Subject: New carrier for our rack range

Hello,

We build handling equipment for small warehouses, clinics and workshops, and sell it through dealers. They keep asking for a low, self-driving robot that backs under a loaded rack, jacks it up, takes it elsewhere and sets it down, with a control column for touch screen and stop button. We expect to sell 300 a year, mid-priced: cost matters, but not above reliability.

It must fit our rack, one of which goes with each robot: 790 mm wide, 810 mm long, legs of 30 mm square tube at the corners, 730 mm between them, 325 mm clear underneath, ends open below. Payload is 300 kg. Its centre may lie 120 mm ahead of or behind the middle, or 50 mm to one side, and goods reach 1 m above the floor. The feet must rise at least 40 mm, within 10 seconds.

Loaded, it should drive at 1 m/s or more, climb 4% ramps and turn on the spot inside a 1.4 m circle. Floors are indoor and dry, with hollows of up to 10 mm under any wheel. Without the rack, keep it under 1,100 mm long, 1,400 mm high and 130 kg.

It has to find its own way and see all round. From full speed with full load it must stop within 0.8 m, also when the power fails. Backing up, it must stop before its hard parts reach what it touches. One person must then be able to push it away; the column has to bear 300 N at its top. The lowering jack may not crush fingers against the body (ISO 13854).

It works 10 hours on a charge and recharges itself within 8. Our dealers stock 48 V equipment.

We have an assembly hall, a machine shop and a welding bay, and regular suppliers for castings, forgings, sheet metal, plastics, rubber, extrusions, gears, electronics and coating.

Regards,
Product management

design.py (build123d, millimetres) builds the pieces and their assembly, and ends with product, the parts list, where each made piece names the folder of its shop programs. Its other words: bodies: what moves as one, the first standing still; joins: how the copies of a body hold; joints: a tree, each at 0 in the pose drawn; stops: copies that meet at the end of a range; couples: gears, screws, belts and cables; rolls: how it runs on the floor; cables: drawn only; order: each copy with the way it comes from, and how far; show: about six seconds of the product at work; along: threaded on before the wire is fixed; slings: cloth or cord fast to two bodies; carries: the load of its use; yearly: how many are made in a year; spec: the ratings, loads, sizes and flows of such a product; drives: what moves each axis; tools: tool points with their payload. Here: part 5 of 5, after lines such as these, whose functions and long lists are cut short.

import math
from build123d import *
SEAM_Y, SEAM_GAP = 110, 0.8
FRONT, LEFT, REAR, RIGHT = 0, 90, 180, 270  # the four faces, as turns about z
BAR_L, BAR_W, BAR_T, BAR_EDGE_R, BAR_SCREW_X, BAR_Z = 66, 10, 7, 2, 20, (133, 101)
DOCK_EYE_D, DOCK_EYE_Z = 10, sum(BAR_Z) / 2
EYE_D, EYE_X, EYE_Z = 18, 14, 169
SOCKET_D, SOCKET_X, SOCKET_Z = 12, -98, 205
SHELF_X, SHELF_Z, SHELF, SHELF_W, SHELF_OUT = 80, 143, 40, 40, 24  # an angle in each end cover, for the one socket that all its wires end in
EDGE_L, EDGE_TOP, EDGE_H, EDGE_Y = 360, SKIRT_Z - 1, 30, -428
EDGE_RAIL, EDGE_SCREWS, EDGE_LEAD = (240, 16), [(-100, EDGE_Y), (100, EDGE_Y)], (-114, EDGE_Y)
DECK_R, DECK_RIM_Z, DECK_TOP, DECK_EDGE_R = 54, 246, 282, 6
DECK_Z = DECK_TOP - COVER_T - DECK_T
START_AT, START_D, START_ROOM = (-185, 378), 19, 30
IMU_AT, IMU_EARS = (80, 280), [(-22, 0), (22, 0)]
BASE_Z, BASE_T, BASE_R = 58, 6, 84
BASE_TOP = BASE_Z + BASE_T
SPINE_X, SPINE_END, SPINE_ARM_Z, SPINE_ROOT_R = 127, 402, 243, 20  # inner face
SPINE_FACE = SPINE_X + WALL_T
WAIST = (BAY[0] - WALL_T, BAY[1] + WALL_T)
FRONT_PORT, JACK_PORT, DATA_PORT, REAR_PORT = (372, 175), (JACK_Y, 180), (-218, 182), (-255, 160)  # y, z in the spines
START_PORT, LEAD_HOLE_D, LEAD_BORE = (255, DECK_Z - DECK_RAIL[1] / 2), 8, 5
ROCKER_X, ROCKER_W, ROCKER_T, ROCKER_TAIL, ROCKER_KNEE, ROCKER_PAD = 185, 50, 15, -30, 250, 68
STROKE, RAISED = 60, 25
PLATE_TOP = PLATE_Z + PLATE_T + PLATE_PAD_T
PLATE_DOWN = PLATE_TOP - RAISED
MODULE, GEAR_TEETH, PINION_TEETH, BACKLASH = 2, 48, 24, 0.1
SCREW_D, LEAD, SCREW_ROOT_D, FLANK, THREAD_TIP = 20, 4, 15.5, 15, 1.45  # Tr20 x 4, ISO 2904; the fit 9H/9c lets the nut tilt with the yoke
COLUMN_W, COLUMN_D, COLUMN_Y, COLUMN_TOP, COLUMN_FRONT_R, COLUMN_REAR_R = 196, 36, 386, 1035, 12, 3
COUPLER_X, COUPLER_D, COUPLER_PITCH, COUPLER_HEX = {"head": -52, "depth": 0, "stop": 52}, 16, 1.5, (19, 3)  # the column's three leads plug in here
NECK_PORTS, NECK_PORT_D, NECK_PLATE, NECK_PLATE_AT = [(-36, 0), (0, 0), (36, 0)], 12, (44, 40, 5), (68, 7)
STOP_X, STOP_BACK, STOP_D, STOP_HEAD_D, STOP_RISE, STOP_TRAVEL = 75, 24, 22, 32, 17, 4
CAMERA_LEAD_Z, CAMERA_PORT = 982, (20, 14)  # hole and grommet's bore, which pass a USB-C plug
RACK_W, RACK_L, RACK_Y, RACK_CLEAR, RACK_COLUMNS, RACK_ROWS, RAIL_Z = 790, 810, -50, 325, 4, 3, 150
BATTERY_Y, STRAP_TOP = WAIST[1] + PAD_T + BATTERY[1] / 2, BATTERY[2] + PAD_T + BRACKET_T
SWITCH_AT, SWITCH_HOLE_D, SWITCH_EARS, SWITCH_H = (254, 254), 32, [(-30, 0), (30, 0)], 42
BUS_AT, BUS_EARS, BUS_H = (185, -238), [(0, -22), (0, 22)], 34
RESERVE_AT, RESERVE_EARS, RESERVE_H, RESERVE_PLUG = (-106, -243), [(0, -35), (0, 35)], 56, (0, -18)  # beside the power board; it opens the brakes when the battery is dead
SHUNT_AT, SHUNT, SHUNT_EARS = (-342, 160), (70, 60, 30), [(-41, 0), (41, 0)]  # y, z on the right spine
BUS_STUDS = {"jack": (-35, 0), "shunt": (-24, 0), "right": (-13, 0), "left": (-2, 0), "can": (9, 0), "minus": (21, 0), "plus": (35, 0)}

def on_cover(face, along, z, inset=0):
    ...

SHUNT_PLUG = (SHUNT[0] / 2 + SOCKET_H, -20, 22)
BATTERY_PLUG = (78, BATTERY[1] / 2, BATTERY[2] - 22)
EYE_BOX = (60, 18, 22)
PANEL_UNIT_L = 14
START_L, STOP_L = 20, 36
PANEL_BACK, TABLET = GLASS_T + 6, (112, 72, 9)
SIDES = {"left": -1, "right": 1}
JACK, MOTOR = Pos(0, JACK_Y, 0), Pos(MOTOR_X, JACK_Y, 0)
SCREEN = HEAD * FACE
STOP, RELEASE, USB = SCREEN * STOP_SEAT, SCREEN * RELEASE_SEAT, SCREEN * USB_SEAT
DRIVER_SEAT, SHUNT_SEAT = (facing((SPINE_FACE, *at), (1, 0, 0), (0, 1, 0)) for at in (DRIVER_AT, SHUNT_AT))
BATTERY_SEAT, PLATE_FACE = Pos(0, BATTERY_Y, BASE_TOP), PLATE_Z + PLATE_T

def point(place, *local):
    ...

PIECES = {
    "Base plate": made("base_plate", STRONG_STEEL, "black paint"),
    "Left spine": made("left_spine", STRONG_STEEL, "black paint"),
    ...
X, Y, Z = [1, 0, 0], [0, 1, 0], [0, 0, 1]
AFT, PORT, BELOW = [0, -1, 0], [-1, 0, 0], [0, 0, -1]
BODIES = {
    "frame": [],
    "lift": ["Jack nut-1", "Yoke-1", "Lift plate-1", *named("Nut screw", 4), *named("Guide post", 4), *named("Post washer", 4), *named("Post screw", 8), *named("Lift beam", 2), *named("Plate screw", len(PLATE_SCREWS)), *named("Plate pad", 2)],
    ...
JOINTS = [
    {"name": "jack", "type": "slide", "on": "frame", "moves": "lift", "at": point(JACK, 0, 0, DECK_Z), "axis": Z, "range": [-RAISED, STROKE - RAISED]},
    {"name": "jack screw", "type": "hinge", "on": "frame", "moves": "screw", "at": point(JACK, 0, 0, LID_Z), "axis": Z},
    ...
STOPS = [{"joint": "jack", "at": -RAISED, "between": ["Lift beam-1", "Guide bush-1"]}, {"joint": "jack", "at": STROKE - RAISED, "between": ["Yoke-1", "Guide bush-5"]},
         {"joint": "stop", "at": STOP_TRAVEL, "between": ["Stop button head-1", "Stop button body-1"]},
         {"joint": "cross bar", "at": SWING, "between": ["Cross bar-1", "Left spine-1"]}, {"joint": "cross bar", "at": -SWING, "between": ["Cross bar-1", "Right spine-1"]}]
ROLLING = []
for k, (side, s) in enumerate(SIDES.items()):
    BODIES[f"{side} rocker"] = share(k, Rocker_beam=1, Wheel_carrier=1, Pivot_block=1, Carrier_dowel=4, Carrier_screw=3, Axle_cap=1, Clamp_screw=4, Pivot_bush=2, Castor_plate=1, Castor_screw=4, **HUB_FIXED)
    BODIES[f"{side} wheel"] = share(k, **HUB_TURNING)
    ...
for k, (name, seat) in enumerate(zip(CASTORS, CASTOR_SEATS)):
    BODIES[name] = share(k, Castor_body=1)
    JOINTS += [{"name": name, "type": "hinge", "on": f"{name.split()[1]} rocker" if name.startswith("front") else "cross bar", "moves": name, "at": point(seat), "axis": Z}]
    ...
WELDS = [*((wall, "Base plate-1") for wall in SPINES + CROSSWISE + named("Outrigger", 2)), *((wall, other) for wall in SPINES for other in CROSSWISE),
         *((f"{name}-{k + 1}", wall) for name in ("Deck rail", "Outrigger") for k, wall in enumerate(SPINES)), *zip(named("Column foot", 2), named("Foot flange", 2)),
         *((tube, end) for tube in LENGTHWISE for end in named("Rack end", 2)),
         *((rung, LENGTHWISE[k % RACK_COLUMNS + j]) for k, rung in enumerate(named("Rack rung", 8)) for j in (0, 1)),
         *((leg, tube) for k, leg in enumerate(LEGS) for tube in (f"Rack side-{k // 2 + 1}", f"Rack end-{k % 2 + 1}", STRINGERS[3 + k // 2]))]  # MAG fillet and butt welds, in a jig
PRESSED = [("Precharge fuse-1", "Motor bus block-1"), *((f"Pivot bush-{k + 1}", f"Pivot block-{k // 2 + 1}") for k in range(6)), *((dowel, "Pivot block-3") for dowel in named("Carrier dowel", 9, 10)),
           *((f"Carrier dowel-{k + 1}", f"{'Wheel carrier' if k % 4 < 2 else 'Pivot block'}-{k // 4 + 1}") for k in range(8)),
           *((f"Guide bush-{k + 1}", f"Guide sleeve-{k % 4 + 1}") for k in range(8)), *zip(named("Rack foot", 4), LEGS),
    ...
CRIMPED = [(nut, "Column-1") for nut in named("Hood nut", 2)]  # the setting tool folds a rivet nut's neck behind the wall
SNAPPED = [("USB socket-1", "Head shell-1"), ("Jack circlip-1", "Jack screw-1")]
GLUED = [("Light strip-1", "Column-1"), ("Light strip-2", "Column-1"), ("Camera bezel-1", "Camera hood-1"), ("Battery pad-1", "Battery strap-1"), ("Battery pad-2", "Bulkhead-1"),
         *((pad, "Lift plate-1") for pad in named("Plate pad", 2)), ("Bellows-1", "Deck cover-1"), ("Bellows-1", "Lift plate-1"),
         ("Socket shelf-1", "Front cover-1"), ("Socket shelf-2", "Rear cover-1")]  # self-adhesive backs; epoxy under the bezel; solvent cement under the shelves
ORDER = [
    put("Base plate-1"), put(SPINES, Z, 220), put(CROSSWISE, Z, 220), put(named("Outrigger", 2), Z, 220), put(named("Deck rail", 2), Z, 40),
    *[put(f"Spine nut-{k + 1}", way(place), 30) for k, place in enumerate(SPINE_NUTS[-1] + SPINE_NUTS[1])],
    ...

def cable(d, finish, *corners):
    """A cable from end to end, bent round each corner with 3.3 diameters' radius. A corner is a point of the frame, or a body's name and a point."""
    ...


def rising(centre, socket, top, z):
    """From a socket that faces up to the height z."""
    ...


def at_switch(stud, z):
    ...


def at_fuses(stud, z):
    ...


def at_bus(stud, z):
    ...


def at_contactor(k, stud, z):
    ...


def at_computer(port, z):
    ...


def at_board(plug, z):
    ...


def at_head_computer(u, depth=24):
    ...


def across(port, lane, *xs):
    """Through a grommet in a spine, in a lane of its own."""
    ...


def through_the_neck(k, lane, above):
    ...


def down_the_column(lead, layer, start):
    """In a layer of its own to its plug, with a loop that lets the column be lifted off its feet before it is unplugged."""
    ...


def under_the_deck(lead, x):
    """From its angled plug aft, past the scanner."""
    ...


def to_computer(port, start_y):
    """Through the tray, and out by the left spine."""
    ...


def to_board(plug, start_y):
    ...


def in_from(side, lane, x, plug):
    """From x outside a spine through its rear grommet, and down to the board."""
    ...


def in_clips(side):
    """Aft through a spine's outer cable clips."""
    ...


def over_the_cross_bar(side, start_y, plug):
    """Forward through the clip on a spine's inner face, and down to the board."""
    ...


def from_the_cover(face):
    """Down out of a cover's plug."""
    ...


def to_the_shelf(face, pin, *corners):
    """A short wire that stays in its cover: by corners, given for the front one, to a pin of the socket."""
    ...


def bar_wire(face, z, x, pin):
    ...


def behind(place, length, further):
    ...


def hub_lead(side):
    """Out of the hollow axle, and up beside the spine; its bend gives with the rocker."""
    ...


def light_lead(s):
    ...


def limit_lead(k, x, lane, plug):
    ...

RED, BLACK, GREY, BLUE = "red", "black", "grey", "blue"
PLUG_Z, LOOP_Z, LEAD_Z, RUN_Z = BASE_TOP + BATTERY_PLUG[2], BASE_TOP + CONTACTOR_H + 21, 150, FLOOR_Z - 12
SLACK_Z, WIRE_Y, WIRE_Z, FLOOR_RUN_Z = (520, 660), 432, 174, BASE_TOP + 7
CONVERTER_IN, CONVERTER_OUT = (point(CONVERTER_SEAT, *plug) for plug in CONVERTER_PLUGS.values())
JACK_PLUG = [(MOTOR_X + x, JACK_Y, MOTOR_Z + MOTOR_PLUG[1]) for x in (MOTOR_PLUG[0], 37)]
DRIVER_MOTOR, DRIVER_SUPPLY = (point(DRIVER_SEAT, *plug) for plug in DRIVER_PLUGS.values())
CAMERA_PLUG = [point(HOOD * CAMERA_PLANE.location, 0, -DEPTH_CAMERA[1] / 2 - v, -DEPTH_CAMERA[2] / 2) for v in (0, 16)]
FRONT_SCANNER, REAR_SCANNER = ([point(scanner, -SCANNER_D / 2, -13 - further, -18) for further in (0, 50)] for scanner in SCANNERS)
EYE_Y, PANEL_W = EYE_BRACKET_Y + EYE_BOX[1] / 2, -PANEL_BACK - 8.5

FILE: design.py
CABLES = [
    # 48 V to the drives
    cable(8, BLACK, (BATTERY_PLUG[0], BATTERY_Y + BATTERY_PLUG[1] + 2, PLUG_Z), *across(FRONT_PORT, (4, 5), BATTERY_PLUG[0], SWITCH_AT[0]), *at_switch("in", FRONT_PORT[1] + 5)[::-1]),
    cable(8, BLACK, *at_switch("out", FRONT_PORT[1]), (ROCKER_X, SEAM_Y, FRONT_PORT[1]), *at_fuses("in", FRONT_PORT[1])[::-1]),
    cable(5, RED, *at_fuses("plus", LOOP_Z), *at_contactor(0, "in", LOOP_Z)[::-1]),
    cable(5, RED, *at_contactor(0, "out", LOOP_Z), *at_contactor(1, "in", LOOP_Z)[::-1]),
    cable(5, RED, *at_contactor(1, "out", LOOP_Z), *at_bus("plus", LOOP_Z)[::-1]),
    cable(5, BLACK, *at_fuses("minus", LOOP_Z - 20), *at_bus("minus", LOOP_Z - 20)[::-1]),
    cable(7, BLACK, *hub_lead("right"), (BUS_AT[0] + BUS_STUDS["right"][0], -60, LEAD_Z), *at_bus("right", LEAD_Z)[::-1]),
    cable(7, BLACK, *hub_lead("left"), (-162, -50, LEAD_Z), *across(REAR_PORT, (2, 7.5), -162, SPINE_X + 12), *at_bus("left", REAR_PORT[1] + 7.5)[::-1]),

    cable(7, BLACK, *at_bus("jack", DRIVER_SUPPLY[2]), DRIVER_SUPPLY),
    cable(5, BLACK, *at_bus("shunt", SHUNT_AT[1] + SHUNT_PLUG[1]), point(SHUNT_SEAT, *SHUNT_PLUG)),
    cable(6, BLACK, *JACK_PLUG, *across(JACK_PORT, (0, 0), JACK_PLUG[1][0], DRIVER_MOTOR[0]), DRIVER_MOTOR),
    # the power board: supply; coils and mirror contacts; CAN, brakes and precharge; the converter's feed and remote input; sensors and buttons
    cable(6, BLACK, *at_fuses("logic", 138), *in_from(1, (7.5, -2), 225, "supply")),
    cable(3.5, BLUE, *at_contactor(0, "coil", 165), *in_from(1, (3, -7), 236, "coil 1")),
    cable(3.5, BLUE, *at_contactor(1, "coil", REAR_PORT[1] - 9), *in_from(1, (-2, -9), 225, "coil 2")),
    cable(5, GREY, *at_bus("can", 120), (190, REAR_PORT[0] - 20, 135), *in_from(1, (-7, -5), 170, "bus")),
    cable(5, BLACK, CONVERTER_IN, *across(REAR_PORT, (-7, -4), CONVERTER_IN[0], -55), *at_board("converter", CONVERTER_IN[2])[::-1]),
    cable(4, GREY, (*EDGE_LEAD, BASE_Z), (*EDGE_LEAD, 100), *over_the_cross_bar(-1, EDGE_Y + 6, "edge")),
    cable(3, GREY, *limit_lead(1, -170, (0, -1), "top limit")),
    cable(3, GREY, *limit_lead(0, -170, (6, -6), "low limit")),
    cable(3, RED, *rising(RESERVE_AT, RESERVE_PLUG, BASE_TOP + RESERVE_H, 134), *at_board("reserve", 134)[::-1]),
    cable(4, BLACK, *behind(RELEASE, START_L, 25), *(point(STOP, -15 - u, 0, -STOP_L + 10) for u in (25, 0))),
    cable(6, RED, *behind(STOP, STOP_L, 34), *through_the_neck(0, (0, -2.5), 38), *down_the_column("stop", -9, NECK_PORTS[0][0])),
    cable(6, RED, *under_the_deck("stop", COUPLER_X["stop"]), *to_board("stop", WAIST[1] + 25)),
    cable(4, GREY, *[(START_AT[0] + x, START_AT[1], DECK_TOP - START_L + 3) for x in (START_D / 2 - 1, 24)], *across(START_PORT, (0, 0), START_AT[0] + 24, -105), *to_board("start", WAIST[1] + 20)),
    # the end covers: bars, dock sensor and charging socket end in the cover's socket. Its lead has a loop that lets the cover be drawn 400 off before it is unplugged
    *[cable(3, colour, *bar_wire(face, z, x, pin)) for face in (FRONT, REAR) for colour, z, x, pin in ((RED, BAR_Z[0], 46, (-4, 0)), (BLACK, BAR_Z[1], 53, (0, -4)))],
    *[cable(3, GREY, *behind(on_cover(face, 0, DOCK_EYE_Z), PANEL_UNIT_L, 11), *to_the_shelf(face, (0, 4), (56, 424, DOCK_EYE_Z), (56, 420, WIRE_Z))) for face in (FRONT, REAR)],
    cable(4, BLACK, *behind(on_cover(REAR, SOCKET_X, SOCKET_Z), PANEL_UNIT_L, 15), *to_the_shelf(REAR, (4, 0), (SHELF_X - 20, 398, 183))),
    cable(7, BLACK, *from_the_cover(FRONT), *((x, y, FLOOR_RUN_Z) for x, y in ((45, 408), (-105, 408), (-105, 360), (100, 360))), *across(FRONT_PORT, (-4, -4), 100, SPINE_FACE + 28), *in_clips(1),
          (200, -60, RUN_Z), (200, -190, RUN_Z), *in_from(1, (-6, 3), 200, "front cover")),
    cable(7, BLACK, *from_the_cover(REAR), *((x, -415, z) for x, z in ((100, FLOOR_RUN_Z), (100, 119), (-40, 119), (-40, 167), (80, 167))), *over_the_cross_bar(1, -408, "rear cover")),
    # the chassis computer
    cable(5, RED, CONVERTER_OUT, (CONVERTER_OUT[0], CONVERTER_OUT[1] + 15, CONVERTER_OUT[2]), *at_computer("supply", CONVERTER_OUT[2])[::-1]),
    cable(3.5, GREY, *at_computer("can", 140), *in_from(-1, (-1, -8), -185, "can")),
    cable(6, BLUE, *at_head_computer(0), *through_the_neck(1, (0, 0), 25), *down_the_column("head", 0, 32)),
    cable(6, BLUE, *under_the_deck("head", COUPLER_X["head"]), *to_computer("head", WAIST[1] + 25)),
    cable(3.5, BLACK, *CAMERA_PLUG, (0, COLUMN_Y + 9, CAMERA_LEAD_Z), *down_the_column("depth", 9, -50)),
    cable(3.5, BLACK, *under_the_deck("depth", -44), *to_computer("depth", WAIST[1] + 25)),
    cable(4, GREY, *FRONT_SCANNER, *to_computer("front", WAIST[1] + 25)),
    cable(4, GREY, *REAR_SCANNER, *to_computer("rear", WAIST[0] - 25)),
    cable(3, GREY, *[(IMU_AT[0], IMU_AT[1] - y, DECK_Z - 12) for y in (14, 60)], *to_computer("imu", WAIST[1] + 25)),
    cable(3.5, BLACK, (-EYE_BOX[0] / 2, EYE_Y, EYE_Z), (-100, EYE_Y, EYE_Z), *across(FRONT_PORT, (0, 0), -100, -SPINE_FACE - 20), *in_clips(-1), *at_computer("eyes", RUN_Z)[::-1]),
    # the head computer
    *[cable(4, GREY, *light_lead(s)) for s in (-1, 1)],
    cable(3, BLACK, *behind(USB, PANEL_UNIT_L, 15), point(SCREEN, 70, 20, PANEL_W), point(SCREEN, TABLET[0] / 2 - 13, 20, PANEL_W)),
    cable(1, GREY, point(SCREEN, -80, 0, -PANEL_BACK), point(SCREEN, -80, 0, PANEL_W), point(SCREEN, 13 - TABLET[0] / 2, 0, PANEL_W)),
]

product = {
    "name": "Low-profile jacking mobile robot with control column",
    "yearly": 300,
    "pieces": PIECES,
    "bodies": BODIES,
    "joins": [[a, b, how] for how, pairs in (("weld", WELDS), ("press", PRESSED), ("crimp", CRIMPED), ("snap", SNAPPED), ("glue", GLUED)) for a, b in pairs],
    "joints": JOINTS,
    "stops": STOPS,
    "couples": [{"follows": "jack screw", "drive": "jack", "ratio": -360 / LEAD, "between": ["Jack screw-1", "Jack nut-1"]},
                {"follows": "jack motor", "drive": "jack screw", "ratio": -GEAR_TEETH / PINION_TEETH, "between": ["Pinion-1", "Screw gear-1"]}],
    "drives": [*({"joint": f"{side} wheel", "by": [f"Hub motor stator-{k + 1}", f"Hub motor magnets-{k + 1}"], "rated": 8.5, "peak": 25.5, "speed": 984, "brake": True} for k, side in enumerate(SIDES)),
               # 0.64 N m x 20 x 0.87 on a 4 mm lead at 35% gives 6.1 kN, against 3.2 for payload, rack and plate; the thread locks itself
               {"joint": "jack", "by": ["Jack motor-1", "Jack motor shaft-1"], "rated": 5000, "peak": 6000, "speed": 10}],
    "tools": [{"on": "Lift plate-1", "at": point(JACK, 0, 0, PLATE_FACE), "payload_kg": 300}],
    "rolls": {"along": Y, "wheels": ROLLING},
    "carries": [{"on": ["Lift plate-1"], "newtons": 2943}],
    "slings": [["Bellows-1", "frame", "lift"]],
    "cables": CABLES,
    "order": ORDER,
    "show": [{"move": {"jack": RACK_CLEAR - PLATE_TOP}, "seconds": 0.5, "steady": True}, {"move": {"jack": -RAISED, "rack": RACK_CLEAR - PLATE_DOWN}, "seconds": 0.5, "steady": True},
             {"light": True, "seconds": 0.4}, {"move": {"jack": RACK_CLEAR - PLATE_TOP, "rack": 0}, "seconds": 0.5, "steady": True}, {"move": {"jack": STROKE - RAISED}, "seconds": 1.5, "steady": True},
             {"move": {"roll": 600}, "seconds": 2.4}, {"move": {"stop": STOP_TRAVEL}, "seconds": 0.3}],
    "spec": {"size": [RACK_W, None, 1240], "grams": 100000 + 12400, "volts": 48, "run_hours": 10,
             "loads": [{"on": "Column-1", "newtons": 300, "way": AFT, "at": [0, COLUMN_Y + COLUMN_D / 2, COLUMN_TOP - 10]}]},  # pushed by hand after a stop
}
